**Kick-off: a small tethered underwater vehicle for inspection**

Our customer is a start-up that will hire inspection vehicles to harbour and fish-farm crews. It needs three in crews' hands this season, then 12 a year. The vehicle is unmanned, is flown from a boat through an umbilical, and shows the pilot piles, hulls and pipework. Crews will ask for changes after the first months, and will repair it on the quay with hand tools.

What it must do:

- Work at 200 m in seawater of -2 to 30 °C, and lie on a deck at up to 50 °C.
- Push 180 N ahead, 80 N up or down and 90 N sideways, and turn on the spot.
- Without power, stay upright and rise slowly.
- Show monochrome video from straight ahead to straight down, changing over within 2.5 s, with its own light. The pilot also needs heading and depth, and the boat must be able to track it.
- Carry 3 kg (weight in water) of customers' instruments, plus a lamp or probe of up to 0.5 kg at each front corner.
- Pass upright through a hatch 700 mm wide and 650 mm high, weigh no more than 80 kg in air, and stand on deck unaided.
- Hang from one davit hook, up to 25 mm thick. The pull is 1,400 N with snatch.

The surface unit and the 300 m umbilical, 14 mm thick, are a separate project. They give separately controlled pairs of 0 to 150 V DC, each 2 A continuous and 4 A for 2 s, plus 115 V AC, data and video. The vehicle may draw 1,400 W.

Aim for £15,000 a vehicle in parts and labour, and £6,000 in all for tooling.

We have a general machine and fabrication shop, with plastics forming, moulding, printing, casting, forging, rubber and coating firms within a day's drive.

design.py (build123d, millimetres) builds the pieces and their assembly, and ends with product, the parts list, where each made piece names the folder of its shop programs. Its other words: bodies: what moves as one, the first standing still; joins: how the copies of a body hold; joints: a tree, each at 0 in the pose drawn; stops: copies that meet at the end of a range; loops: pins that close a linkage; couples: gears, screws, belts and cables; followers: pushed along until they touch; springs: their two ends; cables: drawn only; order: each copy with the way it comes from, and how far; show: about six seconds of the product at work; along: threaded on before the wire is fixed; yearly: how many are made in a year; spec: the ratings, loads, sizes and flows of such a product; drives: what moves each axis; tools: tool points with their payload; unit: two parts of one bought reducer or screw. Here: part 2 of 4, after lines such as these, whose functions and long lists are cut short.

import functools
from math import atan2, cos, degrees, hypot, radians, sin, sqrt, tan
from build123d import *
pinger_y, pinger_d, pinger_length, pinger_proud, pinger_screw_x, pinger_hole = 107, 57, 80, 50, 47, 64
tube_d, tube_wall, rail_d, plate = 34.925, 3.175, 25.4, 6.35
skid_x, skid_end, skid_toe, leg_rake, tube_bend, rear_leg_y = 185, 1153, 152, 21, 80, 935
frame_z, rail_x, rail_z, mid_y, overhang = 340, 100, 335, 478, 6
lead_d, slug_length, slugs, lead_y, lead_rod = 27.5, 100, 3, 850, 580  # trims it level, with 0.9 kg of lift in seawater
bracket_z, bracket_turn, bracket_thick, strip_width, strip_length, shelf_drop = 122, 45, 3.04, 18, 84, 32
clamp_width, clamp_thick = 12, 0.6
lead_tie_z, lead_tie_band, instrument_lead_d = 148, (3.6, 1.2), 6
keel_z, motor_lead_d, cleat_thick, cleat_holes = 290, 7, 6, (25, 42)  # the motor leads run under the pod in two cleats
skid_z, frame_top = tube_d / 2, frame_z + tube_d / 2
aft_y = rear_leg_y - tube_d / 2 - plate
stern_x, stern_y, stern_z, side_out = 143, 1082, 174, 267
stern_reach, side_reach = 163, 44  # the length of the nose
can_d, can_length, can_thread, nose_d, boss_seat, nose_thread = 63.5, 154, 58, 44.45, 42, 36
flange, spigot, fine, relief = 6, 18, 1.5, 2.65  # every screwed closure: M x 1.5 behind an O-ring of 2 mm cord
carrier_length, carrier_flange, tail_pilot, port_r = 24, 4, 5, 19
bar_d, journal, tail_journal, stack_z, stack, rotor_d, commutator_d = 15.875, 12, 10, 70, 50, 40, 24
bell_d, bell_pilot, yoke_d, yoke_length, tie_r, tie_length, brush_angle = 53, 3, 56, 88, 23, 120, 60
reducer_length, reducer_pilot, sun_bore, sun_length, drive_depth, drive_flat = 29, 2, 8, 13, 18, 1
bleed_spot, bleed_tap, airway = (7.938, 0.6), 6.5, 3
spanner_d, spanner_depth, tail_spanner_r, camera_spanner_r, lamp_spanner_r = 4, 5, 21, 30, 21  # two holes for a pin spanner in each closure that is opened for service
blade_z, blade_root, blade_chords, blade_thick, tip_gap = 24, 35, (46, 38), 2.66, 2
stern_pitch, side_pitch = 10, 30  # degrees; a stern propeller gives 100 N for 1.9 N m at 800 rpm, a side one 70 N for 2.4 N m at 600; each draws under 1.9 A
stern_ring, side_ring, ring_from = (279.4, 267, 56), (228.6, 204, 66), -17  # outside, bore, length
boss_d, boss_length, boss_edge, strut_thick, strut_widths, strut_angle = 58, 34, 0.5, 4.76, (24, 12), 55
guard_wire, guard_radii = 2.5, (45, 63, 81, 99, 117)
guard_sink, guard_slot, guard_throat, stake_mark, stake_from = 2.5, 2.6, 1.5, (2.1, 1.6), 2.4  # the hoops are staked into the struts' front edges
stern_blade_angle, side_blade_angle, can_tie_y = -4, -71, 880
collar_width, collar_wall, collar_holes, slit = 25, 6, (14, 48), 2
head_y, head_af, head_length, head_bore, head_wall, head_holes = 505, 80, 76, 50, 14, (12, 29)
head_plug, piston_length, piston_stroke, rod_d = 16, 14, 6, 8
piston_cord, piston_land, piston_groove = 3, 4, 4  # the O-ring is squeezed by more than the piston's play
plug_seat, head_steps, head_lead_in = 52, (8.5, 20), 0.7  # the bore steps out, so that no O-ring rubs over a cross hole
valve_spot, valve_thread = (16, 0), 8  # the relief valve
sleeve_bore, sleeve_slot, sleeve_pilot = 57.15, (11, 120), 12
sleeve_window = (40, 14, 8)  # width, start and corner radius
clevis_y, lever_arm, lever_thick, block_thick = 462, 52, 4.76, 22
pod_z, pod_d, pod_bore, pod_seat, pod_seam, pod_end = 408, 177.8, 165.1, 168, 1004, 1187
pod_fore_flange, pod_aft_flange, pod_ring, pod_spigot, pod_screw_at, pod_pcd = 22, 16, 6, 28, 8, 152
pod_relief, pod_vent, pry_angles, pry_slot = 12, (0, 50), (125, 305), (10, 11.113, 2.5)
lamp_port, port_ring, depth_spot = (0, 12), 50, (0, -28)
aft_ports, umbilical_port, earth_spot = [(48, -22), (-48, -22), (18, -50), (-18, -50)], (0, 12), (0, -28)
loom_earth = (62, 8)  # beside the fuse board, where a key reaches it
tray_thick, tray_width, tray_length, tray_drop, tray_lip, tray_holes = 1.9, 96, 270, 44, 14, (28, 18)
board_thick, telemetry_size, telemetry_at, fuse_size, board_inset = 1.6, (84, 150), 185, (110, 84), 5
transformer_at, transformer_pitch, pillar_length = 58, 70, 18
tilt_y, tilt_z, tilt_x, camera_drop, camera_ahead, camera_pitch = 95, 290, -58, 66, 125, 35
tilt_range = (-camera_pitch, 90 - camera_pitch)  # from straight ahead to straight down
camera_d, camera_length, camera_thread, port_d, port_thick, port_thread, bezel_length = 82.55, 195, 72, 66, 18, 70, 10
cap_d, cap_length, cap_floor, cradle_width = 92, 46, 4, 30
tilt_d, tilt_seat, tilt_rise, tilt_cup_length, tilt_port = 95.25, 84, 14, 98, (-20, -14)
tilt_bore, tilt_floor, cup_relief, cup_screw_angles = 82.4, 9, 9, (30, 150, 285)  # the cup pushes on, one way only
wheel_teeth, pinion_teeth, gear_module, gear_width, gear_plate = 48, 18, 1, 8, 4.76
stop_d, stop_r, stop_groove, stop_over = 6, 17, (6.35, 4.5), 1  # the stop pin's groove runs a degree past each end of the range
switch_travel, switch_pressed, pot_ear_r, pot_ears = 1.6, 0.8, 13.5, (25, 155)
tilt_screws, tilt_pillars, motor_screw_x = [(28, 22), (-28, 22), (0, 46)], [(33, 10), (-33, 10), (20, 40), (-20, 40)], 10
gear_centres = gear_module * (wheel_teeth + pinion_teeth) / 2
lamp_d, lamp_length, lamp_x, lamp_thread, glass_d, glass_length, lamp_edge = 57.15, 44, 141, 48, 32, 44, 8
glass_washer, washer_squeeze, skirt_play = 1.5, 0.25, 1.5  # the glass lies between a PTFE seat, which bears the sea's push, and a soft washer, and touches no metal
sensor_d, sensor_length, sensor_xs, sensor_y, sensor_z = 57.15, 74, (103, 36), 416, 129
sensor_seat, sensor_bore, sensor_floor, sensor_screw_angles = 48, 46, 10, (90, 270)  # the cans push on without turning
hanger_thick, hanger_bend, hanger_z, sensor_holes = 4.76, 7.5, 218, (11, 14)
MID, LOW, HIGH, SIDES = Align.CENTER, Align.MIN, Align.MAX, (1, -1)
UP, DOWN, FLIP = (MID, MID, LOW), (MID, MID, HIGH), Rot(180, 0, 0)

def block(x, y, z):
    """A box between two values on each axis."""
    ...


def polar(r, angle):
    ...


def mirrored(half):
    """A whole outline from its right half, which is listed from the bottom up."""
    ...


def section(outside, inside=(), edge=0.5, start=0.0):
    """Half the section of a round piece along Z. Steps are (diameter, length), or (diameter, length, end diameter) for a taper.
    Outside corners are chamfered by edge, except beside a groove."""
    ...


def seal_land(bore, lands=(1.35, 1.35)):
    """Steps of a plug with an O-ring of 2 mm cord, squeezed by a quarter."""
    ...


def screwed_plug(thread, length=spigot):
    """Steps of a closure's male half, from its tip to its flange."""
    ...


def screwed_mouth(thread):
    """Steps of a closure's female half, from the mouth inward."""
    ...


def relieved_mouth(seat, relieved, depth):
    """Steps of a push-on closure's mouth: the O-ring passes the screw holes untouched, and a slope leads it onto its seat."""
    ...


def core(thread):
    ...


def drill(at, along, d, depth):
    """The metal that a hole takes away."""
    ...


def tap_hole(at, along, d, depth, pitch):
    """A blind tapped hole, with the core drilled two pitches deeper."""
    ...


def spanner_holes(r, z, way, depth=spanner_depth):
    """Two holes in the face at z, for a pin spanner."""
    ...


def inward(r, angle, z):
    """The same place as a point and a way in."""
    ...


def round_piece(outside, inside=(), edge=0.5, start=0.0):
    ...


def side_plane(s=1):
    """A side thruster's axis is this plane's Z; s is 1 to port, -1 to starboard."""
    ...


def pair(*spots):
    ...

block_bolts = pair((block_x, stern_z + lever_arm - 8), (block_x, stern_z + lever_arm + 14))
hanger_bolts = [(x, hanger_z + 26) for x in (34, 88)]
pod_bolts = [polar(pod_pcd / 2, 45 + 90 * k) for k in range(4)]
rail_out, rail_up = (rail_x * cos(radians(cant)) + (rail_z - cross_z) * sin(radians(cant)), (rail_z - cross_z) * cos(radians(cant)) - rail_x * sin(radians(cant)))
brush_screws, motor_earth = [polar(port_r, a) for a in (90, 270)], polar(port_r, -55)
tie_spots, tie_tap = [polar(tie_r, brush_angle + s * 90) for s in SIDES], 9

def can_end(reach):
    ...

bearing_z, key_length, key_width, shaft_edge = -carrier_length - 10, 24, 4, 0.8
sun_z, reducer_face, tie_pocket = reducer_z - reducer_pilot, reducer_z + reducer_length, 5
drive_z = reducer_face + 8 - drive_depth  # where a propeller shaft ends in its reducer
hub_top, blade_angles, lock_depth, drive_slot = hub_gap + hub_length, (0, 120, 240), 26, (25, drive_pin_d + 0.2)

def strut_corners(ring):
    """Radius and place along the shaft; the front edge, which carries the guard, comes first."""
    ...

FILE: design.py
def strut_front(ring, r):
    (r0, z0), (r1, z1) = strut_corners(ring)[:2]
    return z0 + (z1 - z0) * (r - r0) / (r1 - r0)


def guard_seats(ring):
    """Radius and place along the shaft of each hoop that a duct has."""
    return {r: strut_front(ring, r) + guard_sink for r in guard_radii if r < ring[1] / 2 - 10}


def strut_outline(ring):
    return Face(Wire.make_polygon(strut_corners(ring)))


@functools.cache
def make_strut(ring, staked=True):
    """Each hoop lies in a slot, whose outer lip a punch closes over it."""
    with BuildPart() as part:
        with BuildSketch():
            add(strut_outline(ring))
            with Locations(*guard_seats(ring).items()):
                Circle(guard_slot / 2, mode=Mode.SUBTRACT)
                with Locations((-guard_slot / 2, 0)):
                    Rectangle(guard_throat if staked else guard_slot, 2 * guard_sink, align=(LOW, HIGH), mode=Mode.SUBTRACT)
            if staked:
                width, depth = stake_mark
                with Locations([(r + stake_from, strut_front(ring, r + stake_from)) for r in guard_seats(ring)]):
                    Polygon((-width, -depth), (width, -depth), (0, depth), align=None, mode=Mode.SUBTRACT)
        extrude(amount=strut_thick, dir=(0, 0, 1))
    return part.part


@functools.cache
def make_guard_wire(r):
    """Spring-hard wire, which gives and comes back. Its butt weld lies in a strut's slot."""
    with BuildPart() as part:
        Torus(r, guard_wire / 2)
    return part.part


def clamp_outline(bore, lug, ear):
    """A slit collar seen along its bore: the lug (half width, height) stands on +Y, the ear points along the angle ear."""
    r = bore / 2 + collar_wall
    with BuildSketch() as outline:
        Circle(r)
        Rectangle(2 * lug[0], lug[1], align=(MID, LOW))
        Rectangle(r + 14, 22, rotation=ear, align=(LOW, MID))
        fillet(outline.vertices().filter_by(lambda v: hypot(v.X, v.Y) > r + 1), 3)
        fillet([v for v in outline.vertices() if abs(hypot(v.X, v.Y) - r) < 0.01 and sum(e.geom_type == GeomType.LINE and e.distance_to(v) < 0.01 for e in outline.edges())], 7)
        Circle(bore / 2 + 0.025, mode=Mode.SUBTRACT)
    return outline.sketch


def pinch_place(bore, ear, width):
    """Where a collar's M5 pinch screw bears."""
    return Rot(0, 0, ear) * Pos(bore / 2 + collar_wall + 7, -11, width / 2) * Rot(90, 0, 0)


def slit_collar(bore, lug, ear, width):
    with BuildPart() as part:
        extrude(clamp_outline(bore, lug, ear), width)
        Box(bore, slit, width, rotation=(0, 0, ear), align=(LOW, MID, LOW), mode=Mode.SUBTRACT)
        with Locations(pinch_place(bore, ear, width)):
            Cylinder(5.5 / 2, 11, align=DOWN, mode=Mode.SUBTRACT)
            Cylinder(5 / 2, 22, align=DOWN, mode=Mode.SUBTRACT)
    return part.part


collar_lug, collar_taps = (collar_holes[0] + 8, collar_holes[1] + 9), pair(collar_holes)


@functools.cache
def make_thruster_collar():
    with BuildPart() as part:
        add(slit_collar(can_d, collar_lug, 0, collar_width))
        add([drill((*spot, 0), (0, 0, 1), 6, collar_width) for spot in collar_taps], mode=Mode.SUBTRACT)
    return part.part


# Compensators: z runs aft from the head's front face
head_taps, head_vent, head_dimples = pair(head_holes), (0, -20), pair((28, 21), (28, -21))
head_locks = [inward(head_af / 2, a, head_length - 5) for a in (90, 270)]
(oil_filler, head_bleed), bush_thread = [inward(head_af / 2, a, head_length - head_plug - 1.5) for a in (270, 90)], 16
head_bores = [(plug_seat + 2, 0), (plug_seat, head_steps[0]), (head_bore, head_steps[1])]  # each with the depth at which it starts


def octagon():
    with BuildSketch() as outline:
        RegularPolygon(head_af / 2, 8, major_radius=False, rotation=22.5)
    return outline.sketch.face()


@functools.cache
def make_head():
    with BuildPart() as part:
        extrude(octagon(), head_length)
        with Locations((0, 0, head_length)):
            for (d, _), depth in zip(head_bores, (*head_steps, head_length - head_wall)):
                Hole(d / 2, depth)
            Hole(bush_thread / 2)
        for d, depth in head_bores:
            with Locations((0, 0, head_length - depth)):
                Cone(d / 2, d / 2 + head_lead_in, head_lead_in / tan(radians(30)), align=DOWN, mode=Mode.SUBTRACT)
        add([tap_hole((*spot, 0), (0, 0, 1), 6, 15, 1) for spot in head_taps], mode=Mode.SUBTRACT)
        add([drill((*spot, 0), (0, 0, 1), 3, 4) for spot in head_dimples], mode=Mode.SUBTRACT)
        add([drill((*head_vent, 0), (0, 0, 1), 4, head_wall), *(drill(*lock, 5, 17) for lock in head_locks)], mode=Mode.SUBTRACT)
        add([tap_hole(*oil_filler, 5, 9, 0.8), tap_hole(*head_bleed, 4, bleed_tap, 0.7), *(drill(*port, airway, 17) for port in (oil_filler, head_bleed))], mode=Mode.SUBTRACT)
    return part.part


nipple_spots, sleeve_screws = [(0, 12), (0, -12)], [inward(sleeve_bore / 2, a, sleeve_pilot / 2) for a in (90, 270)]


@functools.cache
def make_head_plug():
    outside = [*seal_land(plug_seat, (2.35, 3)), (plug_seat - 2, 6), (plug_seat + 1.9, 2), (sleeve_bore - 0.15, sleeve_pilot)]
    with BuildPart() as part:
        revolve(section(outside, (), 0.8, -head_plug), Axis.Z)
        add([drill((*spot, -head_plug), (0, 0, 1), d, head_plug + sleeve_pilot) for d, spots in ((6, nipple_spots), (valve_thread, [valve_spot])) for spot in spots], mode=Mode.SUBTRACT)
        add([tap_hole(*screw, 4, 9, 0.7) for screw in sleeve_screws], mode=Mode.SUBTRACT)
    return part.part


piston_z = head_length - head_plug - piston_stroke - piston_length
spring_length, spring_free, spring_d, spring_wire = piston_z - head_wall, 52, 38, 2.8  # 0.4 to 0.7 bar over the sea's pressure
piston_boss, piston_root, piston_tap = spring_length - piston_stroke, head_bore - 5, 17


@functools.cache
def make_piston():
    outside = [(20, piston_boss), (head_bore - 0.5, piston_land), (piston_root, piston_groove), (head_bore - 0.5, piston_length - piston_land - piston_groove)]  # with room for acetal to swell
    return round_piece(outside, [(6, piston_tap), (5, 2), (0, piston_boss + piston_length - piston_tap - 2)], 0.8, -piston_boss)


@functools.cache
def make_piston_spring():
    return round_piece([(spring_d, spring_length)], [(spring_d - 2 * spring_wire, spring_length)], 0)


clevis_length = 24
rod_span = (clevis_y + clevis_length - head_y, piston_z - piston_boss)


@functools.cache
def make_piston_rod():
    return round_piece([(6, 8), (4.6, 2), (rod_d - 0.06, rod_span[1] - rod_span[0]), (4.6, 2), (6, 13)], (), 0.6, rod_span[0] - 10)


@functools.cache
def make_rod_bush():
    with BuildPart() as part:
        revolve(section([(26, 10), (bush_thread - 2.2, relief), (bush_thread, head_wall - 1 - relief)], [(rod_d + 0.2, head_wall + 9)], 0.5, -10), Axis.Z)
    return part.part


sleeve_length = stern_y + can_end(stern_reach) - flange - head_y - head_length


@functools.cache
def make_sleeve():
    """The flooded tube between a stern motor and its head; X runs aft.
    Its inboard window takes a spanner for the hoses' nuts, and is open aft, so that a finished lead lies in."""
    width, start, r = sleeve_window
    with BuildPart() as part:
        with BuildSketch(Plane.YZ):
            Circle(can_d / 2)
            Circle(sleeve_bore / 2, mode=Mode.SUBTRACT)
        extrude(amount=sleeve_length)
        for a in (0, 90, 180):
            with BuildSketch(Plane(Rot(a, 0, 0))):
                with Locations((sleeve_length / 2, 0)):
                    SlotOverall(sleeve_slot[1], sleeve_slot[0])
            extrude(amount=can_d, mode=Mode.SUBTRACT)
        with BuildSketch(Plane.XZ):
            with Locations((start, 0)):
                RectangleRounded(sleeve_length, width, r, align=(LOW, MID))
        extrude(amount=-can_d, mode=Mode.SUBTRACT)
        add(drill((sleeve_pilot / 2, 0, can_d), (0, 0, -1), 4.5, 2 * can_d), mode=Mode.SUBTRACT)
    return part.part


@functools.cache
def make_level_lever():
    with BuildPart() as part:
        with BuildSketch():
            with Locations((0, 9)):
                SlotOverall(lever_arm + 18, 16, rotation=90, align=(HIGH, MID))
            Circle(6.3 / 2, mode=Mode.SUBTRACT)
            with Locations((0, -lever_arm)):
                SlotCenterToCenter(2, 6.3, rotation=90, mode=Mode.SUBTRACT)
        extrude(amount=lever_thick)
    return part.part


block_taps = [((mid_y - clevis_y, z - stern_z - lever_arm, block_thick / 2), (-1, 0, 0)) for _, z in block_bolts[::2]]

block_mark, block_dimple = (-32, -44), ((-66, -32, block_thick / 2), (1, 0, 0), 3, 6)


@functools.cache
def make_lever_block():
    """Seen from port, about the lever's pivot. Its nose fends lines off the lever, which is read against the screw in it."""
    with BuildPart() as part:
        with BuildSketch() as outline:
            back = mid_y - clevis_y
            add(Face(Wire.make_polygon([(back, 22), (-60, 22), (-68, -60), (-20, -60), (-20, -15), (back, -15)])))
            fillet(outline.vertices().group_by(Axis.Y)[0], 21)
            fillet(outline.vertices().filter_by(lambda v: v.X < 0 and v.Y > -20), 9)
            Circle(6 / 2, mode=Mode.SUBTRACT)
            with Locations(block_mark):
                Circle(6 / 2, mode=Mode.SUBTRACT)
        extrude(amount=block_thick, dir=(0, 0, 1))
        add([drill(*block_dimple), *(tap_hole(*tap, 5, 15, 0.8) for tap in block_taps)], mode=Mode.SUBTRACT)
    return part.part


@functools.cache
def make_head_spacer():
    return round_piece([(12, head_y - mid_y - plate)], [(6.6, head_y - mid_y - plate)], 0.4)


# The pod: z runs aft along its axis, y is up
pod_from = mid_y + plate + pod_fore_flange
pod_lengths = {"main": pod_seam - pod_ring / 2 - pod_from, "aft": pod_end - pod_aft_flange - pod_seam - pod_ring / 2}
pod_screw_angles, pod_recess, pod_tap, face_tap, bolt_tap, cleat_tap = (30, 150, 270), 142, 9, 11.6, 15, 11.2
pod_land, pod_root = pod_seat + 1.9, pod_seat - 4.8  # an O-ring of 3 mm cord, squeezed by a fifth
pod_plug = [(pod_seat - 0.1, 5), (pod_root, 4), (pod_seat - 0.1, pod_spigot - pod_relief - 8.5), (pod_land, pod_relief - 0.5)]  # from the tip
fore_ports = [polar(port_ring, 45 * k) for k in range(5)]


def pod_screws(r, z):
    return [inward(r, a, z) for a in pod_screw_angles]


@functools.cache
def make_pod_tube(which):
    length, depth = pod_lengths[which], pod_spigot + 2
    mouth = relieved_mouth(pod_seat, pod_relief, depth)
    with BuildPart() as part:
        revolve(section([(pod_d, length)], [*mouth, (pod_bore, length - 2 * depth), *((step[-1], step[1], step[0]) if step[2:] else step for step in mouth[::-1])], 0.6), Axis.Z)
        add([drill(*screw, 5.5, 9) for z in (pod_screw_at, length - pod_screw_at) for screw in pod_screws(pod_d / 2, z)], mode=Mode.SUBTRACT)
    return part.part


tray_taps = pair((tray_holes[0], tray_holes[1] - tray_drop))
fuse_taps = [(x * (fuse_size[0] / 2 - board_inset), y * (fuse_size[1] / 2 - board_inset)) for x in SIDES for y in SIDES]


def pod_cap_steps(thick):
    return [(pod_d, thick), *pod_plug[::-1]], [(0, thick), (pod_recess, pod_spigot)], 1, -thick


def pod_cap(thick, ports, taps):
    """Z is 0 on the tube's end and runs into the pod."""
    with BuildPart() as part:
        revolve(section(*pod_cap_steps(thick)), Axis.Z)
        add([drill((*spot, 0), (0, 0, -1), d, thick) for d, spots in ports.items() for spot in spots], mode=Mode.SUBTRACT)
        add([tap_hole((*spot, 0), (0, 0, -1), 4, face_tap, 0.7) for spot in taps], mode=Mode.SUBTRACT)
        add([tap_hole(*screw, 5, pod_tap, 0.8) for screw in pod_screws(pod_land / 2, pod_screw_at)], mode=Mode.SUBTRACT)
    return part.part


fore_holes, aft_holes = {12: [*fore_ports, depth_spot], 16: [lamp_port]}, {12: aft_ports, 20: [umbilical_port], 4: [pod_vent]}


@functools.cache
def make_pod_fore_cap():
    with BuildPart() as part:
        add(pod_cap(pod_fore_flange, fore_holes, tray_taps))
        add([tap_hole((*spot, -pod_fore_flange), (0, 0, 1), 6, bolt_tap, 1) for spot in pod_bolts], mode=Mode.SUBTRACT)
    return part.part


cleat_taps = pair((cleat_holes[0], keel_z + cleat_holes[1] - pod_z))
pry_r = pod_land / 2 + 0.4 + pry_slot[1] / 2


@functools.cache
def make_pod_aft_cap():
    """With its vent screw out, two screwdrivers in the slots of its rim lever it off. The vent also takes a vacuum gauge, to test the seals."""
    with BuildPart() as part:
        add(pod_cap(pod_aft_flange, aft_holes, [*fuse_taps, earth_spot, loom_earth]))
        add([tap_hole((*spot, -pod_aft_flange), (0, 0, 1), 5, cleat_tap, 0.8) for spot in cleat_taps], mode=Mode.SUBTRACT)
        with BuildSketch():
            for a in pry_angles:
                with Locations(polar(pry_r, a)):
                    SlotCenterToCenter(*pry_slot[:2], rotation=a + 90)
        extrude(amount=-pry_slot[2], mode=Mode.SUBTRACT)
    return part.part


coupling_screws = [screw for s in SIDES for screw in pod_screws(pod_land / 2, s * (pod_ring / 2 + pod_screw_at))]


@functools.cache
def make_pod_coupling():
    length = 2 * pod_spigot + pod_ring
    with BuildPart() as part:
        revolve(section([*pod_plug, (pod_d, pod_ring), *pod_plug[::-1]], [(pod_recess, length)], 1, -length / 2), Axis.Z)
        add([tap_hole(*screw, 5, pod_tap, 0.8) for screw in coupling_screws], mode=Mode.SUBTRACT)
    return part.part


def board_holes(size):
    return [(x * (size[0] / 2 - board_inset), y * (size[1] / 2 - board_inset)) for x in SIDES for y in SIDES]


tray_standoffs = [(x, telemetry_at + y) for x, y in board_holes(telemetry_size)]
transformer_screws, tray_earth = [(0, transformer_at + s * transformer_pitch / 2) for s in SIDES], (34, transformer_at + transformer_pitch / 2)
clinch_spots = [*transformer_screws, tray_earth]
tray_bend, tray_tab, tray_lip_from = tray_thick, tray_holes[1] + 9, pod_spigot + 4
tab_holes = [*((s * tray_holes[0], tray_holes[1], 4.5) for s in SIDES), (depth_spot[0], depth_spot[1] + tray_drop, 13)]  # the last is wider than the port behind it, so that no wire rubs on its edge


def bent_strip(points, thick, r):
    """The section of sheet whose middle runs through points, with bends of inside radius r."""
    with BuildSketch() as profile:
        with BuildLine():
            FilletPolyline(*points, radius=r + thick / 2)
        trace(line_width=thick)
    return profile.sketch


@functools.cache
def make_tray():
    """Y runs aft from the cap, Z up from the tray's underside."""
    t, half = tray_thick, tray_width / 2
    with BuildPart() as part:
        with BuildSketch(Plane.YZ):
            add(bent_strip([(t / 2, tray_tab), (t / 2, t / 2), (tray_lip_from, t / 2)], t, tray_bend))
        extrude(amount=half - t - tray_bend, both=True)
        with BuildSketch(Plane.XZ.offset(-tray_lip_from)):
            add(bent_strip(mirrored([(half - t / 2, -tray_lip), (half - t / 2, t / 2)]), t, tray_bend))
        extrude(amount=tray_lip_from - tray_length)
        add([drill((x, 0, z), (0, 1, 0), d, t) for x, z, d in tab_holes], mode=Mode.SUBTRACT)
        add([drill((*spot, 0), (0, 0, 1), d, t) for d, spots in ((4.2, tray_standoffs), (5.4, clinch_spots)) for spot in spots], mode=Mode.SUBTRACT)
    return part.part


def bare_board(size, hole):
    with BuildPart() as part:
        with BuildSketch():
            Rectangle(*size)
            with Locations(board_holes(size)):
                Circle(hole / 2, mode=Mode.SUBTRACT)
        extrude(amount=board_thick)
    return part.part


@functools.cache
def make_telemetry_board():
    return bare_board(telemetry_size, 3.2)


@functools.cache
def make_fuse_board():
    return bare_board(fuse_size, 4.3)


@functools.cache
def make_pillar():
    return round_piece([(7.938, pillar_length)], [(4.5, pillar_length)], 0.3)


# The tilt drive: z runs to starboard along the tilt axis from the hanger, y is up
base_top = flange + spigot
gear_z, plate_z, tilt_shaft_from = base_top + 1, base_top + pillar_length, tilt_x - 20


stop_arc = (270 - tilt_range[1] - stop_over, 270 - tilt_range[0] + stop_over)
limits = [Rot(0, 0, -end) * Pos(s * (stop_d / 2 - switch_pressed), -stop_r, 0) * Rot(0, 0, 90 - 90 * s) for s, end in zip(SIDES, tilt_range)]
switch_holes = [(switch_travel + 5, s * 6.5 / 2) for s in SIDES]
switch_screws = [tuple((place * Pos(*hole)).position)[:2] for place in limits for hole in switch_holes]
pot_screws = [polar(pot_ear_r, a) for a in pot_ears]


def cup_plug(seat):
    """Steps of the plug that a cup pushes onto, from its flange to its tip."""
    land = cup_relief - 0.5
    return [(seat + 1.9, land), *seal_land(seat, (cup_groove - land, spigot - cup_groove - relief))]


def stop_track(width):
    with BuildSketch() as track:
        SlotArc(Edge.make_circle(stop_r, start_angle=stop_arc[0], end_angle=stop_arc[1]), width)
    return track.sketch


cup_land, cup_tap, cup_groove = tilt_seat + 1.9, 8.5, 13  # the O-ring's groove starts this far into the cup
cup_taps = [inward(cup_land / 2, a, flange + cup_relief / 2) for a in cup_screw_angles]
cup_holes = [inward(tilt_d / 2, a, cup_relief / 2) for a in cup_screw_angles]


@functools.cache
def make_tilt_base():
    """Built about its own middle, which lies tilt_rise above the tilt axis."""
    with BuildPart() as part:
        revolve(section([(tilt_d, flange), *cup_plug(tilt_seat)], (), 0.6), Axis.Z)
        add([tap_hole(*screw, 4, cup_tap, 0.7) for screw in cup_taps], mode=Mode.SUBTRACT)
        add([drill((0, -tilt_rise, 0), (0, 0, 1), d, depth) for d, depth in ((24, 7), (16, base_top))], mode=Mode.SUBTRACT)
        add([tap_hole((x, y - tilt_rise, 0), (0, 0, 1), 5, 11, 0.8) for x, y in tilt_screws], mode=Mode.SUBTRACT)
        add([tap_hole((x, y - tilt_rise, base_top), (0, 0, -1), 4, 9, 0.7) for x, y in tilt_pillars], mode=Mode.SUBTRACT)
        extrude(Pos(0, -tilt_rise, base_top) * stop_track(stop_groove[0]), stop_groove[1], dir=(0, 0, -1), mode=Mode.SUBTRACT)
    return part.part


def push_on_cup(d, length, seat, bore, floor):
    """A cup with its mouth at z = 0."""
    return round_piece([(d, length)], [*relieved_mouth(seat, cup_relief, spigot + 2), (bore, length - floor - spigot - 2), (0, floor)], 0.7)


def tilt_cup_blank():
    return push_on_cup(tilt_d, tilt_cup_length, tilt_seat, tilt_bore, tilt_floor)


@functools.cache
def make_tilt_cup():
    with BuildPart() as part:
        add(tilt_cup_blank())
        add([drill((*tilt_port, tilt_cup_length), (0, 0, -1), 12, tilt_floor), *(drill(*hole, 4.5, 7) for hole in cup_holes)], mode=Mode.SUBTRACT)
    return part.part


motor_screws = pair((motor_screw_x, gear_centres))


@functools.cache
def make_gear_plate():
    with BuildPart() as part:
        with BuildSketch():
            with Locations((0, tilt_rise)):
                Circle(tilt_bore / 2 - 1.2)
            for d, spots in ((16, [(0, 0)]), (4.5, tilt_pillars), (3.4, motor_screws), (8, [(0, gear_centres)]), (2, switch_screws + pot_screws)):
                with Locations(spots):
                    Circle(d / 2, mode=Mode.SUBTRACT)
            add(stop_track(stop_d + 2), mode=Mode.SUBTRACT)
        extrude(amount=gear_plate)
    return part.part


@functools.cache
def make_tilt_bush(length):
    return round_piece([(19, 1), (16.09, length)], [(journal + 0.1, length + 1)], 0.3, -1)  # pressing it in closes the bore to 0.05 of play


def gear_outline(teeth, backlash=0.1):
    """Involute teeth of 20 degrees, with a tooth on +X."""
    pitch = gear_module * teeth / 2
    base, tip, root = pitch * cos(radians(20)), pitch + gear_module, pitch - 1.25 * gear_module

    def half(r):
        roll = sqrt(max(r**2 / base**2 - 1, 0))
        return 90 / teeth - degrees(backlash / 2 / pitch) + degrees(tan(radians(20))) - 20 - degrees(roll - atan2(roll, 1))

    radii = [max(base, root) + (tip - max(base, root)) * k / 2 for k in range(3)]
    with BuildSketch() as outline:
        with BuildLine():
            for a in (360 * k / teeth for k in range(teeth)):
                for s in SIDES:
                    ThreePointArc(*(polar(r, a + s * half(r)) for r in radii))
                    if base > root:
                        Line(polar(root, a + s * half(base)), polar(base, a + s * half(base)))
                Line(polar(tip, a - half(tip)), polar(tip, a + half(tip)))
                Line(polar(root, a + half(radii[0])), polar(root, a + 360 / teeth - half(radii[0])))
        make_face()
    return outline.sketch


wheel_hub, wheel_pin_d, wheel_pin_z = 22, 4, gear_width + 3.5
wheel_length = plate_z - 1 - gear_z - 0.2
stop_spot = (0, -stop_r)


def wheel_blank():
    return round_piece([(gear_module * (wheel_teeth + 2), gear_width), (wheel_hub, wheel_length - gear_width)], [(journal, wheel_length)], 0)


@functools.cache
def make_tilt_wheel():
    with BuildPart() as part:
        extrude(gear_outline(wheel_teeth), gear_width)
        Cylinder(wheel_hub / 2, wheel_length, align=UP)
        Cylinder(journal / 2, wheel_length, align=UP, mode=Mode.SUBTRACT)
        add([drill(*inward(wheel_hub / 2, 0, wheel_pin_z), wheel_pin_d, wheel_hub), drill((*stop_spot, 0), (0, 0, 1), stop_d, gear_width)], mode=Mode.SUBTRACT)
    return part.part


pinion_hub, pinion_length = 14, gear_width + 6
pinion_screw = inward(pinion_hub / 2, 0, gear_width + 3)


def pinion_blank():
    return round_piece([(gear_module * (pinion_teeth + 2), gear_width), (pinion_hub, pinion_length - gear_width)], [(6, pinion_length)], 0)


@functools.cache
def make_tilt_pinion():
    with BuildPart() as part:
        extrude(gear_outline(pinion_teeth), gear_width)
        Cylinder(pinion_hub / 2, pinion_length, align=UP)
        Cylinder(6 / 2, pinion_length, align=UP, mode=Mode.SUBTRACT)
        add(drill(*pinion_screw, 3, pinion_hub / 2), mode=Mode.SUBTRACT)
    return part.part


tilt_shaft_to, pot_length, pot_flat = plate_z + gear_plate - 0.5, 8, 2
tilt_flats = [(tilt_x - 6, tilt_x + 6, journal / 2 - 1), (tilt_shaft_to + 0.3, tilt_shaft_to + 10, pot_flat)]  # for the cradle's screw and the potentiometer


@functools.cache
def make_tilt_shaft():
    with BuildPart() as part:
        revolve(section([(journal - 0.04, tilt_shaft_to - tilt_shaft_from), (5.96, pot_length + 1)], (), 0.6, tilt_shaft_from), Axis.Z)
        add(drill(*inward(journal, camera_pitch, gear_z + wheel_pin_z), wheel_pin_d, 2 * journal), mode=Mode.SUBTRACT)
        add([block((-journal, journal), (height, journal), (start, end)) for start, end, height in tilt_flats], mode=Mode.SUBTRACT)
    return part.part


# The camera: z runs back from the front of its tube, y is up
cradle_lug = (20, camera_drop + 15)
cradle_pivot = ((-cradle_lug[0], camera_drop, cradle_width / 2), (1, 0, 0))
cradle_lock = ((0, cradle_lug[1], cradle_width / 2), (0, -1, 0))


@functools.cache
def make_cradle():
    with BuildPart() as part:
        add(slit_collar(camera_d, cradle_lug, -90, cradle_width))
        add([drill(*cradle_pivot, journal, 2 * cradle_lug[0]), drill(*cradle_lock, 6, 15)], mode=Mode.SUBTRACT)
    return part.part


port_z = bezel_length + 2
window_d, window_length = 50, 14


@functools.cache
def make_camera_tube():
    front = [(port_thread, port_z - relief), (port_thread + 0.3, relief), (port_d + 2, 3, port_d), (port_d, port_thick - 5), (window_d, window_length)]  # a slope leads the port's O-ring onto its seat
    room = camera_length - sum(step[1] for step in front) - spigot - 2
    with BuildPart() as part:
        revolve(section([(camera_d, camera_length)], [*front, (core(camera_thread), room), *screwed_mouth(camera_thread)[::-1]], 0.7), Axis.Z)
    return part.part


@functools.cache
def make_camera_port():
    return round_piece([(d - 0.14 * (d > port_d - 1), length) for d, length in seal_land(port_d, (9, port_thick - 9 - relief))], (), 0.8)


bezel_holes = [((*polar(30, a), 0), (0, 0, 1), 3, 4) for a in (0, 180)]  # for a pin spanner


@functools.cache
def make_camera_bezel():
    with BuildPart() as part:
        revolve(section([(port_thread, bezel_length)], [(window_d + 4, bezel_length)], 0.9), Axis.Z)
        add([drill(*hole) for hole in bezel_holes], mode=Mode.SUBTRACT)
    return part.part


module_d, tail_skirt = 56, 10
module_screws = [inward(33, a, spigot + tail_skirt / 2) for a in (45, 135)]
camera_holes = spanner_holes(camera_spanner_r, -flange, 1)


@functools.cache
def make_camera_tail():
    """Z is 0 on the tube's end, and runs into the camera."""
    outside = [(camera_d, flange), *screwed_plug(camera_thread)[::-1], (66, tail_skirt)]
    with BuildPart() as part:
        revolve(section(outside, [(0, flange + 6), (44, spigot - 6), (module_d + 0.1, tail_skirt)], 0.8, -flange), Axis.Z)
        add([drill((0, 0, -flange), (0, 0, 1), 12, base_top), *(drill(*screw, 4, 7) for screw in module_screws)], mode=Mode.SUBTRACT)
        add([drill(*hole) for hole in camera_holes], mode=Mode.SUBTRACT)
    return part.part


cap_ring_z, cap_groove, cap_cord, cap_vent = 30, (87, 4), 3, (*inward(cap_d / 2, 270, 3), 2, 6)


@functools.cache
def make_lens_cap():
    """A ring of sponge rubber keeps it on the camera with about 20 N, and the vent lets it slide."""
    bore = camera_d + 0.4
    with BuildPart() as part:
        revolve(section([(cap_d, cap_length)], [(0, cap_floor), (bore, cap_ring_z), cap_groove, (bore, cap_length - cap_floor - cap_ring_z - cap_groove[1])], 0, -cap_floor), Axis.Z)
        fillet(part.edges().sort_by(Axis.Z)[0], 4)
        chamfer(part.edges().group_by(Axis.Z)[-1], 1)
        add(drill(*cap_vent), mode=Mode.SUBTRACT)
    return part.part


# The lamp: z runs from its back toward the glass
glass_z, lamp_floor, holder_foot = lamp_length - 12, 10, 3
glass_from, glass_flange = 20, (glass_d + 6, 4)
glass_seat, ring_shoulder = glass_z - glass_washer, glass_z + glass_flange[1] + glass_washer - washer_squeeze
lamp_groove, ring_reach, ring_head = 25, 12.5, 5
ring_holes = spanner_holes(lamp_spanner_r, ring_head, -1, ring_head - 1)
holder_stem = 28  # it stands the filament out in the dome, 12 beyond the ring, to shine ahead and down
holder_screws, lamp_earth = [(0, s * 10.5) for s in SIDES], (10.5, 0)


@functools.cache
def make_lamp_body():
    step = glass_from - skirt_play
    inside = [(0, lamp_floor), (28.5, step - lamp_floor), (glass_d + 0.2, lamp_groove - step), (glass_d + 3, relief), (glass_d + 0.2, glass_seat - lamp_groove - relief),
              (lamp_thread + 0.3, relief), (lamp_thread, lamp_length - glass_seat - relief)]
    with BuildPart() as part:
        Cylinder(lamp_d / 2, lamp_length, align=UP)
        fillet(part.edges().sort_by(Axis.Z)[0], lamp_edge)
        revolve(section([(lamp_d + 2, lamp_length)], inside, 0.7), Axis.Z, mode=Mode.INTERSECT)
        Cylinder(12 / 2, lamp_length, align=UP, mode=Mode.SUBTRACT)
        add([tap_hole((*spot, lamp_floor), (0, 0, -1), 3, 6, 0.5) for spot in (*holder_screws, lamp_earth)], mode=Mode.SUBTRACT)
    return part.part


@functools.cache
def make_lamp_ring():
    """Its head seats on the body, and so sets the squeeze of the glass's washer."""
    recess = ring_shoulder - lamp_length + ring_reach
    with BuildPart() as part:
        revolve(section([(lamp_thread, ring_reach - relief), (lamp_thread - 2.2, relief), (lamp_d - 3, ring_head)], [(glass_flange[0] + 0.6, recess), (glass_d + 1, ring_reach + ring_head - recess)], 0.5, -ring_reach), Axis.Z)
        add([drill(*hole) for hole in ring_holes], mode=Mode.SUBTRACT)
    return part.part


@functools.cache
def make_glass_washer():
    with BuildPart() as part:
        with BuildSketch():
            Circle(glass_flange[0] / 2)
            Circle(glass_d / 2 + 0.2, mode=Mode.SUBTRACT)
        extrude(amount=glass_washer)
    return part.part


@functools.cache
def make_glass_seat():
    return round_piece([(glass_flange[0], glass_washer)], [(glass_d + 0.4, glass_washer)], 0)


# The sensor cans: z runs aft from the cap's face
sensor_flange, sensor_port = 9, polar(14, 325)
sensor_taps, sensor_tap, sensor_dimple = pair(sensor_holes), 12.5, (0, -17)
can_holes = [inward(sensor_d / 2, a, cup_relief / 2) for a in sensor_screw_angles]
can_taps, can_tap = [inward(cup_plug(sensor_seat)[0][0] / 2, a, sensor_flange + cup_relief / 2) for a in sensor_screw_angles], 10
module_seat = sensor_flange + spigot - 8


def sensor_can_blank():
    return push_on_cup(sensor_d, sensor_length, sensor_seat, sensor_bore, sensor_floor)


@functools.cache
def make_sensor_can():
    with BuildPart() as part:
        add(sensor_can_blank())
        add([drill((*sensor_port, sensor_length), (0, 0, -1), 12, sensor_floor), *(drill(*hole, 4.5, 7) for hole in can_holes)], mode=Mode.SUBTRACT)
    return part.part


@functools.cache
def make_sensor_cap():
    with BuildPart() as part:
        revolve(section([(sensor_d, sensor_flange), *cup_plug(sensor_seat)], [(0, module_seat), (34, sensor_flange + spigot - module_seat)], 0.8), Axis.Z)
        add([tap_hole((*spot, 0), (0, 0, 1), 4, sensor_tap, 0.7) for spot in sensor_taps], mode=Mode.SUBTRACT)
        add([tap_hole(*screw, 4, can_tap, 0.7) for screw in can_taps], mode=Mode.SUBTRACT)
        add(drill((*sensor_dimple, 0), (0, 0, 1), 4, 5), mode=Mode.SUBTRACT)
    return part.part


hanger_span = (sensor_xs[1] - 22, sensor_xs[0] + 8)
hanger_top, tongue_z = hanger_z + 35, sensor_z + sensor_holes[1]
tongue_screws = [(x + s * sensor_holes[0], tongue_z) for x in sensor_xs for s in SIDES]


def hanger_face():
    """The hanger's front leg, with a tongue for each can."""
    wing, x0, x1 = sensor_holes[0] + 7, *hanger_span
    return [(x0, hanger_z - 20), (sensor_xs[1] - wing, tongue_z - 7), (sensor_xs[1] + wing, tongue_z - 7), (sum(sensor_xs) / 2, tongue_z + 32), (sensor_xs[0] - wing, tongue_z - 7), (sensor_xs[0] + wing, tongue_z - 7), (sensor_xs[0] + wing, tongue_z + 7), (x1, tongue_z + 17), (x1, hanger_z - 20)]

@functools.cache
def make_sensor_hanger():
    t = hanger_thick
    with BuildPart() as part:
        with BuildSketch(Plane.YZ.offset(hanger_span[0])):
            add(bent_strip([(mid_y - t / 2, hanger_top), (mid_y - t / 2, hanger_z), (sensor_y - t / 2, hanger_z), (sensor_y - t / 2, hanger_z - 20)], t, hanger_bend))
        extrude(amount=hanger_span[1] - hanger_span[0])
        extrude(Plane.XZ.offset(-sensor_y) * Face(Wire.make_polygon(hanger_face())), t, dir=(0, -1, 0))
        add([drill((x, y, z), (0, -1, 0), d, t) for y, d, spots in ((sensor_y, 4.5, tongue_screws), (mid_y, 5.5, hanger_bolts)) for x, z in spots], mode=Mode.SUBTRACT)
    return part.part


# Bought parts, to their catalogue sizes
HEADS = {2: 3.8, 3: 5.5, 4: 7, 5: 8.5, 6: 10, 8: 13}
KEYS = {2: 1.5, 3: 2.5, 4: 3, 5: 4, 6: 5, 8: 6}
LOCK_NUTS = {5: (8, 4.7, 1.5), 6: (10, 5.2, 1.8)}
BUTTONS = {3: (5.7, 1.65, 2), 4: (7.6, 2.2, 2.5), 5: (9.5, 2.75, 3), 6: (10.5, 3.3, 4)}


def hexagon(af, z0, z1):
    return Solid.extrude(Face(Wire.make_polygon([(*polar(af / sqrt(3), 60 * k), z0) for k in range(6)])), (0, 0, z1 - z0))


def socketed(steps, start, key, depth):
    top = start + sum(step[1] for step in steps)
    with BuildPart() as part:
        revolve(section(steps, (), 0, start), Axis.Z)
        add(hexagon(key, top - depth, top), mode=Mode.SUBTRACT)
    return part.part


@functools.cache
def cap_screw(d, length):
    return socketed([(d - 1, 0.5, d), (d, length - 0.5), (HEADS[d], 0.9 * d), (HEADS[d], 0.1 * d, HEADS[d] - 0.18 * d)], -length, KEYS[d], 0.55 * d)


@functools.cache
def button_screw(d, length):
    across, high, key = BUTTONS[d]
    return socketed([(d - 1, 0.5, d), (d, length - 0.5), (across, 0.15 * high), (across, 0.25 * high, 0.9 * across), (0.9 * across, 0.6 * high, 1.25 * key)], -length, key, 0.6 * high)


@functools.cache
def set_screw(d, length):
    return socketed([(0.7 * d, 0.15 * d, d), (d, length - 0.15 * d)], -length, d / 2, min(length / 2, 3))


@functools.cache
def ring(bore, outside, height, start=0.0):
    return round_piece([(outside, height)], [(bore, height)], 0, start)


@functools.cache
def dowel(d, length):
    return round_piece([(d, length)], edge=0.3)


@functools.cache
def lock_nut(d):
    af, high, collar = LOCK_NUTS[d]
    with BuildPart() as part:
        add([hexagon(af, 0, high), drill((0, 0, high), (0, 0, 1), af - 0.6, collar)])
        Cylinder(d / 2, high + collar, align=UP, mode=Mode.SUBTRACT)
    return part.part


@functools.cache
def o_ring(bore, cord=2):
    with BuildPart() as part:
        Torus((bore + cord) / 2, cord / 2)
    return part.part


@functools.cache
def circlip():
    with BuildPart() as part:
        with BuildSketch():
            with Locations((0.4, 0)):
                Circle(7.4)
            with Locations((-7.4, 0)):
                RectangleRounded(4, 7, 1.5)
            Circle(11.5 / 2, mode=Mode.SUBTRACT)
            Rectangle(10, 1.2, align=(HIGH, MID), mode=Mode.SUBTRACT)
        extrude(amount=1)
    return part.part


@functools.cache
def lip_seal():
    return round_piece([(24, 7)], [(13, 2), (11.8, 1.5), (15, 3.5)], 0)


@functools.cache
def shaft_key():
    with BuildPart() as part:
        with BuildSketch(Plane.YZ.offset(bar_d / 2 - 2.5)):
            SlotOverall(key_length, key_width, rotation=90)
        extrude(amount=key_width)
    return part.part


@functools.cache
def armature():
    """Z is 0 at the middle of the stack."""
    steps = [(commutator_d, 16), (rotor_d - 4, 6), (rotor_d, stack), (rotor_d - 4, 7)]
    with BuildPart() as part:
        revolve(section(steps, [(bar_d + 0.04, stack + 29)], 1, -stack / 2 - 22), Axis.Z)
        Box(bar_d / 2 + 1.8, key_width, 2 * stack, align=(LOW, MID, MID), mode=Mode.SUBTRACT)
    return part.part


@functools.cache
def stator():
    """A steel yoke with two magnets; the tie rods' holes lie in the gaps between them."""
    magnets, before = stack - 2, stack_z - stack / 2 + 1 - spigot
    with BuildPart() as part:
        revolve(section([(yoke_d, yoke_length)], [(bell_d, before), (rotor_d + 1, magnets), (bell_d, yoke_length - before - magnets)], 0.3, spigot), Axis.Z)
        add([drill((*spot, spigot), (0, 0, 1), 4.2, yoke_length) for spot in tie_spots], mode=Mode.SUBTRACT)
    return part.part


def flatted_bore(d, start, end):
    return drill((0, 0, start), (0, 0, 1), d, end - start) - block((d / 2 - drive_flat + 0.03, d), (-d, d), (start, end))


@functools.cache
def reducer_case():
    """The can's bore centres it. Two of its six holes take the tie rods, and the rest pass the oil."""
    sun_room = sun_length + 0.2
    with BuildPart() as part:
        revolve(section([(bell_d - 0.04, reducer_pilot), (core(can_thread) - 0.1, reducer_length)], [(16.2, sun_room), (30.2, reducer_face - sun_z - sun_room)], 0.5, sun_z), Axis.Z)
        with Locations((0, 0, reducer_face)), PolarLocations(tie_r, 6, brush_angle + 90):
            CounterBoreHole(4.2 / 2, 12 / 2, tie_pocket)
    return part.part


@functools.cache
def reducer_input():
    with BuildPart() as part:
        revolve(section([(16, sun_length), (12, 5)], (), 0, sun_z), Axis.Z)
        add(flatted_bore(sun_bore, sun_z, sun_z + sun_length), mode=Mode.SUBTRACT)
    return part.part


@functools.cache
def reducer_output():
    start, end = sun_z + sun_length + 0.5, drive_z + drive_depth
    with BuildPart() as part:
        revolve(section([(30, reducer_face - start), (22, end - reducer_face)], [(12.2, 5), (0, end - start - 5)], 0.5, start), Axis.Z)
        add(flatted_bore(journal, drive_z - 1, end), mode=Mode.SUBTRACT)
    return part.part


@functools.cache
def tie_nut():
    with BuildPart() as part:
        add(hexagon(7, 0, 3.2))
        Cylinder(4 / 2, 3.2, align=UP, mode=Mode.SUBTRACT)
    return part.part


@functools.cache
def brush_ring():
    with BuildPart() as part:
        with BuildSketch():
            Circle(26)
            Circle(14, mode=Mode.SUBTRACT)
            with Locations(brush_screws):
                Circle(3.4 / 2, mode=Mode.SUBTRACT)
            with Locations((-port_r - 1, 0)):
                Circle(3.5, mode=Mode.SUBTRACT)
            with Locations(tie_spots):
                Circle(4.4 / 2, mode=Mode.SUBTRACT)
            add(Face(Wire.make_polygon([(0, 0), polar(40, -74), polar(40, 16)])), mode=Mode.SUBTRACT)
        extrude(amount=3)
        with Locations((0, 0, 3)), PolarLocations(commutator_d / 2 + 0.02, 2, brush_angle):
            Box(12, 9, 14, align=(LOW, MID, LOW))
    return part.part


def fitting(thread, depth, af, height, body, bore):
    """A screwed fitting: its thread points to -z, its hexagon stands on z = 0."""
    with BuildPart() as part:
        revolve(section([(thread, depth + height), *body], [(bore, depth + height + sum(step[1] for step in body))], 0.4, -depth), Axis.Z)
        add(hexagon(af, 0, height) - drill((0, 0, 0), (0, 0, 1), bore, height))
    return part.part


penetrator_height, nipple_height, socket_height, plug_height, gland_height = 18, 14, 19, 46, 60


@functools.cache
def penetrator():
    return fitting(12, 9, 15, 6, [(14, penetrator_height - 6, 11)], 7.2)


elbow_r, elbow_drop = 9, 19


@functools.cache
def elbow_penetrator():
    """Its lead leaves along -X."""
    with BuildPart() as part:
        add(fitting(12, 9, 15, 6, [], 7.2))
        with BuildLine(Plane.XZ) as path:
            bend = JernArc((0, 6), (0, 1), elbow_r, 90)
            Line(bend @ 1, (-elbow_drop, 6 + elbow_r))
        with BuildSketch(Plane.XY.offset(6)):
            Circle(13 / 2)
            Circle(7.2 / 2, mode=Mode.SUBTRACT)
        sweep(path=path.wire())
    return part.part


@functools.cache
def nipple():
    return fitting(6, 6, 9, 4, [(8, 2), (10, nipple_height - 6)], 3)


@functools.cache
def fill_valve():
    """A ball inside lets oil in from the pump's nozzle, and none out."""
    return fitting(5, 7, 8, 3, [(6.5, 3)], 2)


@functools.cache
def relief_valve():
    """A sprung poppet inside lets oil out at 1.5 bar over the sea's pressure, and no water in."""
    return fitting(valve_thread, 8, 12, 5, [(10, 10)], 3)


@functools.cache
def bulkhead_socket(d=12):
    with BuildPart() as part:
        add(fitting(d, 15, d + 7, 7, [(d + 3, socket_height - 7)], 6))
        add(block((2.5, 5), (-1, 1), (socket_height - 6, socket_height)), mode=Mode.SUBTRACT)
    return part.part


@functools.cache
def cable_plug(d=12):
    return round_piece([(d + 9, 20), (d + 5, plug_height - 28, 11)], [(d + 3, socket_height - 8), (7.2, plug_height - socket_height)], 0.8, 8)


@functools.cache
def umbilical_gland():
    return fitting(20, 15, 30, 10, [(28, 14), (26, gland_height - 24, 19)], 14.2)


@functools.cache
def transducer():
    with BuildPart() as part:
        add(fitting(12, 15, 19, 7, [(18, 22)], 3))
        add(drill((0, 0, -15), (0, 0, 1), 4, 30))
    return part.part


@functools.cache
def transformer():
    with BuildPart() as part:
        with BuildSketch():
            RectangleRounded(40, transformer_pitch + 12, 3)
            with GridLocations(0, transformer_pitch, 1, 2):
                Circle(4.5 / 2, mode=Mode.SUBTRACT)
        extrude(amount=1.5)
        add([block((-12, 12), (-27, 27), (1.5, 48)), block((-24, 24), (-17, 17), (10, 40))])
    return part.part


lug_thick, lug_wire_z, lug_ends, lug_eyes = 0.8, 2, {3: 8.5, 4: 13}, {3: 7, 4: 8}
toothed = {3: (3.2, 6, 0.4), 4: (4.3, 8, 0.5), 5: (5.3, 10, 0.6), 6: (6.4, 11, 0.7)}  # DIN 6798 A: bore, outside, thickness


@functools.cache
def ring_lug(d):
    """Its barrel points along +Y."""
    with BuildPart() as part:
        with BuildSketch():
            Circle(lug_eyes[d] / 2)
            Rectangle(0.9 * d, lug_ends[d] - 2, align=(MID, LOW))
            Circle((d + 0.3) / 2, mode=Mode.SUBTRACT)
        extrude(amount=lug_thick)
        add(drill((0, lug_ends[d], lug_wire_z), (0, -1, 0), 0.95 * d, 1.5 * d))
    return part.part


@functools.cache
def clinch_nut():
    return round_piece([(5.4, 0.9), (7.9, 2)], [(4, 2.9)], 0, -0.9)


@functools.cache
def bonding_nut():
    return round_piece([(7, 4), (18, 1.2)], [(4, 5.2)], 0, -5.2)


gearmotor_length = 46


@functools.cache
def gearmotor():
    with BuildPart() as part:
        revolve(section([(28, 24), (25, gearmotor_length - 24)], [(6.05, 6), (0, gearmotor_length - 6)], 0.5), Axis.Z)
        add([drill((s * motor_screw_x, 0, 0), (0, 0, 1), 3, 6) for s in SIDES], mode=Mode.SUBTRACT)
    return part.part


@functools.cache
def motor_shaft():
    with BuildPart() as part:
        add(dowel(5.98, plate_z + gear_plate - gear_z + 4))
        add(block((2.5, 3), (-3, 3), (0, 16)), mode=Mode.SUBTRACT)
    return part.part


switch_thick = 5.8


@functools.cache
def limit_switch():
    """Its plunger's tip is at the origin, and points along -X."""
    with BuildPart() as part:
        add(block((switch_travel, switch_travel + 6.5), (-6.4, 6.4), (0, switch_thick)))
        add([block((0, 2 * switch_travel + 2), (-1.05, 1.05), (0.95, 4.85)), *(drill((*hole, 0), (0, 0, 1), 2.2, switch_thick) for hole in switch_holes)], mode=Mode.SUBTRACT)
    return part.part


@functools.cache
def switch_plunger():
    with BuildPart() as part:
        add(block((0, switch_travel + 2), (-1, 1), (1, 4.8)))
    return part.part


@functools.cache
def potentiometer():
    with BuildPart() as part:
        with BuildSketch():
            for a in pot_ears:
                with Locations(polar(pot_ear_r / 2, a)):
                    SlotCenterToCenter(pot_ear_r, 5, rotation=a)
            with Locations(pot_screws):
                Circle(2.2 / 2, mode=Mode.SUBTRACT)
        extrude(amount=2)
        Cylinder(20 / 2, pot_length, align=UP)
        Cylinder(10.05 / 2, pot_length, align=UP, mode=Mode.SUBTRACT)
    return part.part


@functools.cache
def pot_rotor():
    with BuildPart() as part:
        add([ring(6, 10, pot_length), block((-2.5, 2.5), (pot_flat, 3.5), (0, pot_length))])
    return part.part


module_length = 134


@functools.cache
def camera_module():
    return round_piece([(module_d, module_length - 34), (36, 20), (42, 14)], [(0, module_length - 3), (32, 3)], 1)


header_y, header_size = 10, (10, 6, 5)


@functools.cache
def sensor_module(length):
    """The header on its back takes a plug from +X."""
    with BuildPart() as part:
        add(dowel(33.9, length))
        with Locations((0, header_y, length)):
            Box(*header_size, align=UP)
    return part.part


@functools.cache
def lamp_glass():
    tip = lamp_length + glass_length
    outside = [(glass_d - 1.6, 2, glass_d), (glass_d, glass_z - glass_from - 2), glass_flange, (glass_d, tip - glass_z - glass_flange[1])]
    with BuildPart() as part:
        revolve(section(outside, [(glass_d - 8, tip - glass_from - 5), (0, 5)], 0, glass_from), Axis.Z)
        fillet(part.edges().sort_by(Axis.Z)[-1], 8)
    return part.part


@functools.cache
def bulb_holder():
    with BuildPart() as part:
        with BuildSketch():
            Circle(27.5 / 2)
            Rectangle(13, 30, mode=Mode.INTERSECT)
            with Locations(holder_screws):
                Circle(3.4 / 2, mode=Mode.SUBTRACT)
        extrude(amount=10)
        Cylinder(12.6 / 2, holder_stem + 4, align=UP)
        add([block((-7, 7), (-4, 4), (0, 4)), block((-7, 7), (7.2, 14), (holder_foot, 10)), block((-7, 7), (-14, -7.2), (holder_foot, 10)), drill((0, 0, holder_stem), (0, 0, 1), 10, 4)], mode=Mode.SUBTRACT)
    return part.part


@functools.cache
def bulb():
    return round_piece([(10, 8), (13, 30), (13, 4, 3)], edge=0)


@functools.cache
def clevis():
    """DIN 71752 G6x12; its pin lies along X at the origin, and its thread points to +Z."""
    with BuildPart() as part:
        Box(12, 12, 23, align=UP)
        add([block((-6, 6), (-6, 6), (-7, 0)), drill((0, 0, 0), (0, 0, 1), 10, clevis_length)])
        add([block((-3, 3), (-6, 6), (-7, 12)), drill((-6, 0, 0), (1, 0, 0), 6, 12), drill((0, 0, 12), (0, 0, 1), 6, 12)], mode=Mode.SUBTRACT)
    return part.part


clevis_grip = 12.2


@functools.cache
def clevis_pin():
    return round_piece([(5.97, 1.8), (4, 0.75), (5.97, clevis_grip), (9, 1.5)], (), 0.3, -clevis_grip - 2.55)


@functools.cache
def e_clip():
    with BuildPart() as part:
        with BuildSketch():
            Circle(9 / 2)
            Circle(4 / 2, mode=Mode.SUBTRACT)
            Rectangle(5, 3.34, align=(LOW, MID), mode=Mode.SUBTRACT)
        extrude(amount=0.7)
    return part.part


@functools.cache
def grooved_pin():
    return round_piece([(5.2, 1.5, 6), (6, 28.5), (10.4, 1), (10.4, 2.6, 5)], (), 0, -30)


@functools.cache
def hose_clamp(lamp):
    """A worm-drive band, round the lamp and its stub or round a front leg and a bracket's strip."""
    with BuildPart() as part:
        with BuildSketch(mode=Mode.PRIVATE) as held:
            if lamp:
                big, small, apart = lamp_d / 2, rail_d / 2, (lamp_d + rail_d) / 2
                turn = 90 - degrees(atan2(big - small, sqrt(apart**2 - (big - small) ** 2)))
                add(Face(Wire.make_polygon([polar(big, -turn), Vector(apart, 0) + polar(small, -turn), Vector(apart, 0) + polar(small, turn), polar(big, turn)])))
                with Locations((apart, 0)):
                    Circle(small)
            else:
                big, corner = tube_d / 2, Vector(tube_d / 2 + bracket_thick, strip_width / 2)
                turn = degrees(atan2(corner.Y, corner.X) + atan2(sqrt(corner.length**2 - big**2), big))
                add(Face(Wire.make_polygon([polar(big, -turn), (corner.X, -corner.Y), corner, polar(big, turn)])))
            Circle(big)
        extrude(offset(held.sketch, clamp_thick, mode=Mode.PRIVATE) - held.sketch, clamp_width / 2, both=True)
        with Locations(Rot(0, 0, 165) * Pos(big + 4.3, 0, 0) * Rot(90, 0, 0) if lamp else Pos(corner.X + 4.3, 0, 0) * Rot(90, 0, 0)):
            Cylinder(4.2, 14)
            add(hexagon(7, 7, 11))
            add(drill((0, 0, -7), (0, 0, 1), 7, 13), mode=Mode.SUBTRACT)  # the worm's room
            with Locations((0, 0, 11)):
                Box(8, 1.2, 4, mode=Mode.SUBTRACT)
    return part.part


@functools.cache
def pinger():
    with BuildPart() as part:
        Cylinder(pinger_d / 2, pinger_length, align=DOWN)
        fillet(part.edges().sort_by(Axis.Z)[-1], 3)
    return part.part


@functools.cache
def lead_tie():
    """Round a front leg and the lamp's lead, which lies on +X."""
    (width, thick), big, small = lead_tie_band, tube_d / 2, instrument_lead_d / 2
    turn = 90 - degrees(atan2(big - small, 2 * sqrt(big * small)))
    with BuildPart() as part:
        with BuildSketch(mode=Mode.PRIVATE) as held:
            add(Face(Wire.make_polygon([polar(big, -turn), Vector(big + small, 0) + polar(small, -turn), Vector(big + small, 0) + polar(small, turn), polar(big, turn)])))
            Circle(big)
            with Locations((big + small, 0)):
                Circle(small)
        extrude(offset(held.sketch, thick, mode=Mode.PRIVATE) - held.sketch, width / 2, both=True)
        with Locations((big + 2 * small + 0.5, 0, 0)):
            Box(4.5, 6, 6, align=(LOW, MID, MID))
    return part.part


@functools.cache
def can_tie():
    """Its head lies on +X."""
    width, thick = lead_tie_band
    with BuildPart() as part:
        add(ring(can_d, can_d + 2 * thick, width, -width / 2))
        with Locations((can_d / 2 + 0.5, 0, 0)):
            Box(4.5, 6, 6, align=(LOW, MID, MID))
    return part.part


@functools.cache
def threaded_rod(d, length):
    return round_piece([(d, length)], (), 0.5, -length)


@functools.cache
def sunk_screw():
    return socketed([(3.2, 0.4, 4), (4, 9.12), (4, 2.48, 8.96)], -12, 2.5, 1.8)


@functools.cache
def anode():
    return round_piece([(38, 10, 34)], [(6, 10)], 0)


# Where things go
def frame(origin, x_dir, z_dir):
    return Plane(origin, x_dir=x_dir, z_dir=z_dir).location


def facing_aft(x, y, z):
    """Z runs aft, Y is up."""
    return frame((x, y, z), (-1, 0, 0), (0, 1, 0))


def facing_forward(x, y, z):
    return frame((x, y, z), (1, 0, 0), (0, -1, 0))


def point(place, *at):
    return [round(v, 3) for v in (place * Pos(*at or (0, 0, 0))).position]


def way(place, *along):
    return [round(v, 5) for v in Vector(point(place, *(1000 * Vector(along or (0, 0, 1))))) / 1000 - place.position / 1000]


def screwed(at, along):
    """The place of a screw that goes in at a point, along a way."""
    return Plane(at, z_dir=-Vector(along)).location


# The four thrusters: port stern, starboard stern, port side, starboard side
side_axes = [side_plane(s).z_dir for s in SIDES]
side_downs = [-side_plane(s).y_dir for s in SIDES]
crossing = side_plane().origin
shafts = [frame((s * stern_x, stern_y, stern_z), (-s, 0, 0), (0, 1, 0)) for s in SIDES] + [frame(crossing + axis * side_out, (0, 1, 0), axis) for axis in side_axes]
hands, reaches, ducts = 2 * SIDES, 2 * [stern_reach] + 2 * [side_reach], 2 * [stern_ring] + 2 * [side_ring]
can_fronts = [shaft * Pos(0, 0, -reach - flange) for shaft, reach in zip(shafts, reaches)]
tails = [place * Pos(0, 0, -can_length) for place in can_fronts]
tail_faces = [place * Pos(0, 0, -flange - tail_pilot) * FLIP for place in tails]
rotors = [shaft * Rot(0, 0, hand * angle) for shaft, hand, angle in zip(shafts, hands, 2 * [stern_blade_angle] + 2 * [side_blade_angle])]
stacks = [place * Pos(0, 0, stack_z) for place in tails]
outputs = [place * Pos(0, 0, can_end(reach)) for place, reach in zip(rotors, reaches)]
blades = [place * Rot(0, 0, a) * Pos(0, 0, blade_z) * Rot(hand * pitch + 90 - 90 * hand, 0, 0) for place, hand, pitch in zip(rotors, hands, 2 * [stern_pitch] + 2 * [side_pitch]) for a in blade_angles]
struts = [shaft * Rot(0, 0, hand * strut_angle + 90 * k) * Rot(90, 0, 0) * Pos(0, 0, -strut_thick / 2) for shaft, hand in zip(shafts, hands) for k in range(4)]
bosses = [shaft * Rot(0, 0, 90 - 90 * hand) for shaft, hand in zip(shafts, hands)]
guards = [[shaft * Pos(0, 0, guard_seats(duct)[r]) for shaft, duct in zip(shafts, ducts) if r in guard_seats(duct)] for r in guard_radii]
collars = [frame((s * stern_x, aft_y - collar_width / 2, stern_z), (-s, 0, 0), (0, s, 0)) * Pos(0, 0, -collar_width / 2) for s in SIDES]
collars += [frame(crossing + axis * (rail_out + (plate + collar_width) / 2), down, axis * s) * Pos(0, 0, -collar_width / 2) for s, axis, down in zip(SIDES, side_axes, side_downs)]
collar_screws = [screwed((s * (stern_x + t * collar_holes[0]), aft_y + plate, stern_z + collar_holes[1]), (0, -1, 0)) for s in SIDES for t in SIDES]
collar_screws += [screwed(crossing + axis * (rail_out - plate / 2) + down * t * collar_holes[0] + (0, collar_holes[1], 0), axis) for axis, down in zip(side_axes, side_downs) for t in SIDES]
groove = 1.35 + relief / 2  # from a closure's flange to the middle of its O-ring
heads = [facing_aft(s * stern_x, head_y, stern_z) for s in SIDES]
head_plugs = [place * Pos(0, 0, head_length) for place in heads]
valved_plugs = [place * Rot(0, 0, 90 + 90 * s) for s, place in zip(SIDES, head_plugs)]  # the relief valve lies outboard, clear of the hoses
levers = [frame((s * stern_x, clevis_y, stern_z + lever_arm), (0, 1, 0), (1, 0, 0)) for s in SIDES]
clevises = [facing_aft(s * stern_x, clevis_y, stern_z) for s in SIDES]
clevis_pins = [frame((s * (stern_x + 6), clevis_y, stern_z), (0, 0, 1), (s, 0, 0)) for s in SIDES]

lead_ends = [facing(s * skid_x, lead_y + t * slugs * slug_length / 2, skid_z) for s in SIDES for t, facing in zip(SIDES, (facing_aft, facing_forward))]
leg_up = Vector(0, -sin(radians(leg_rake)), cos(radians(leg_rake)))
leg_front = Vector(0, -leg_up.Z, leg_up.Y)
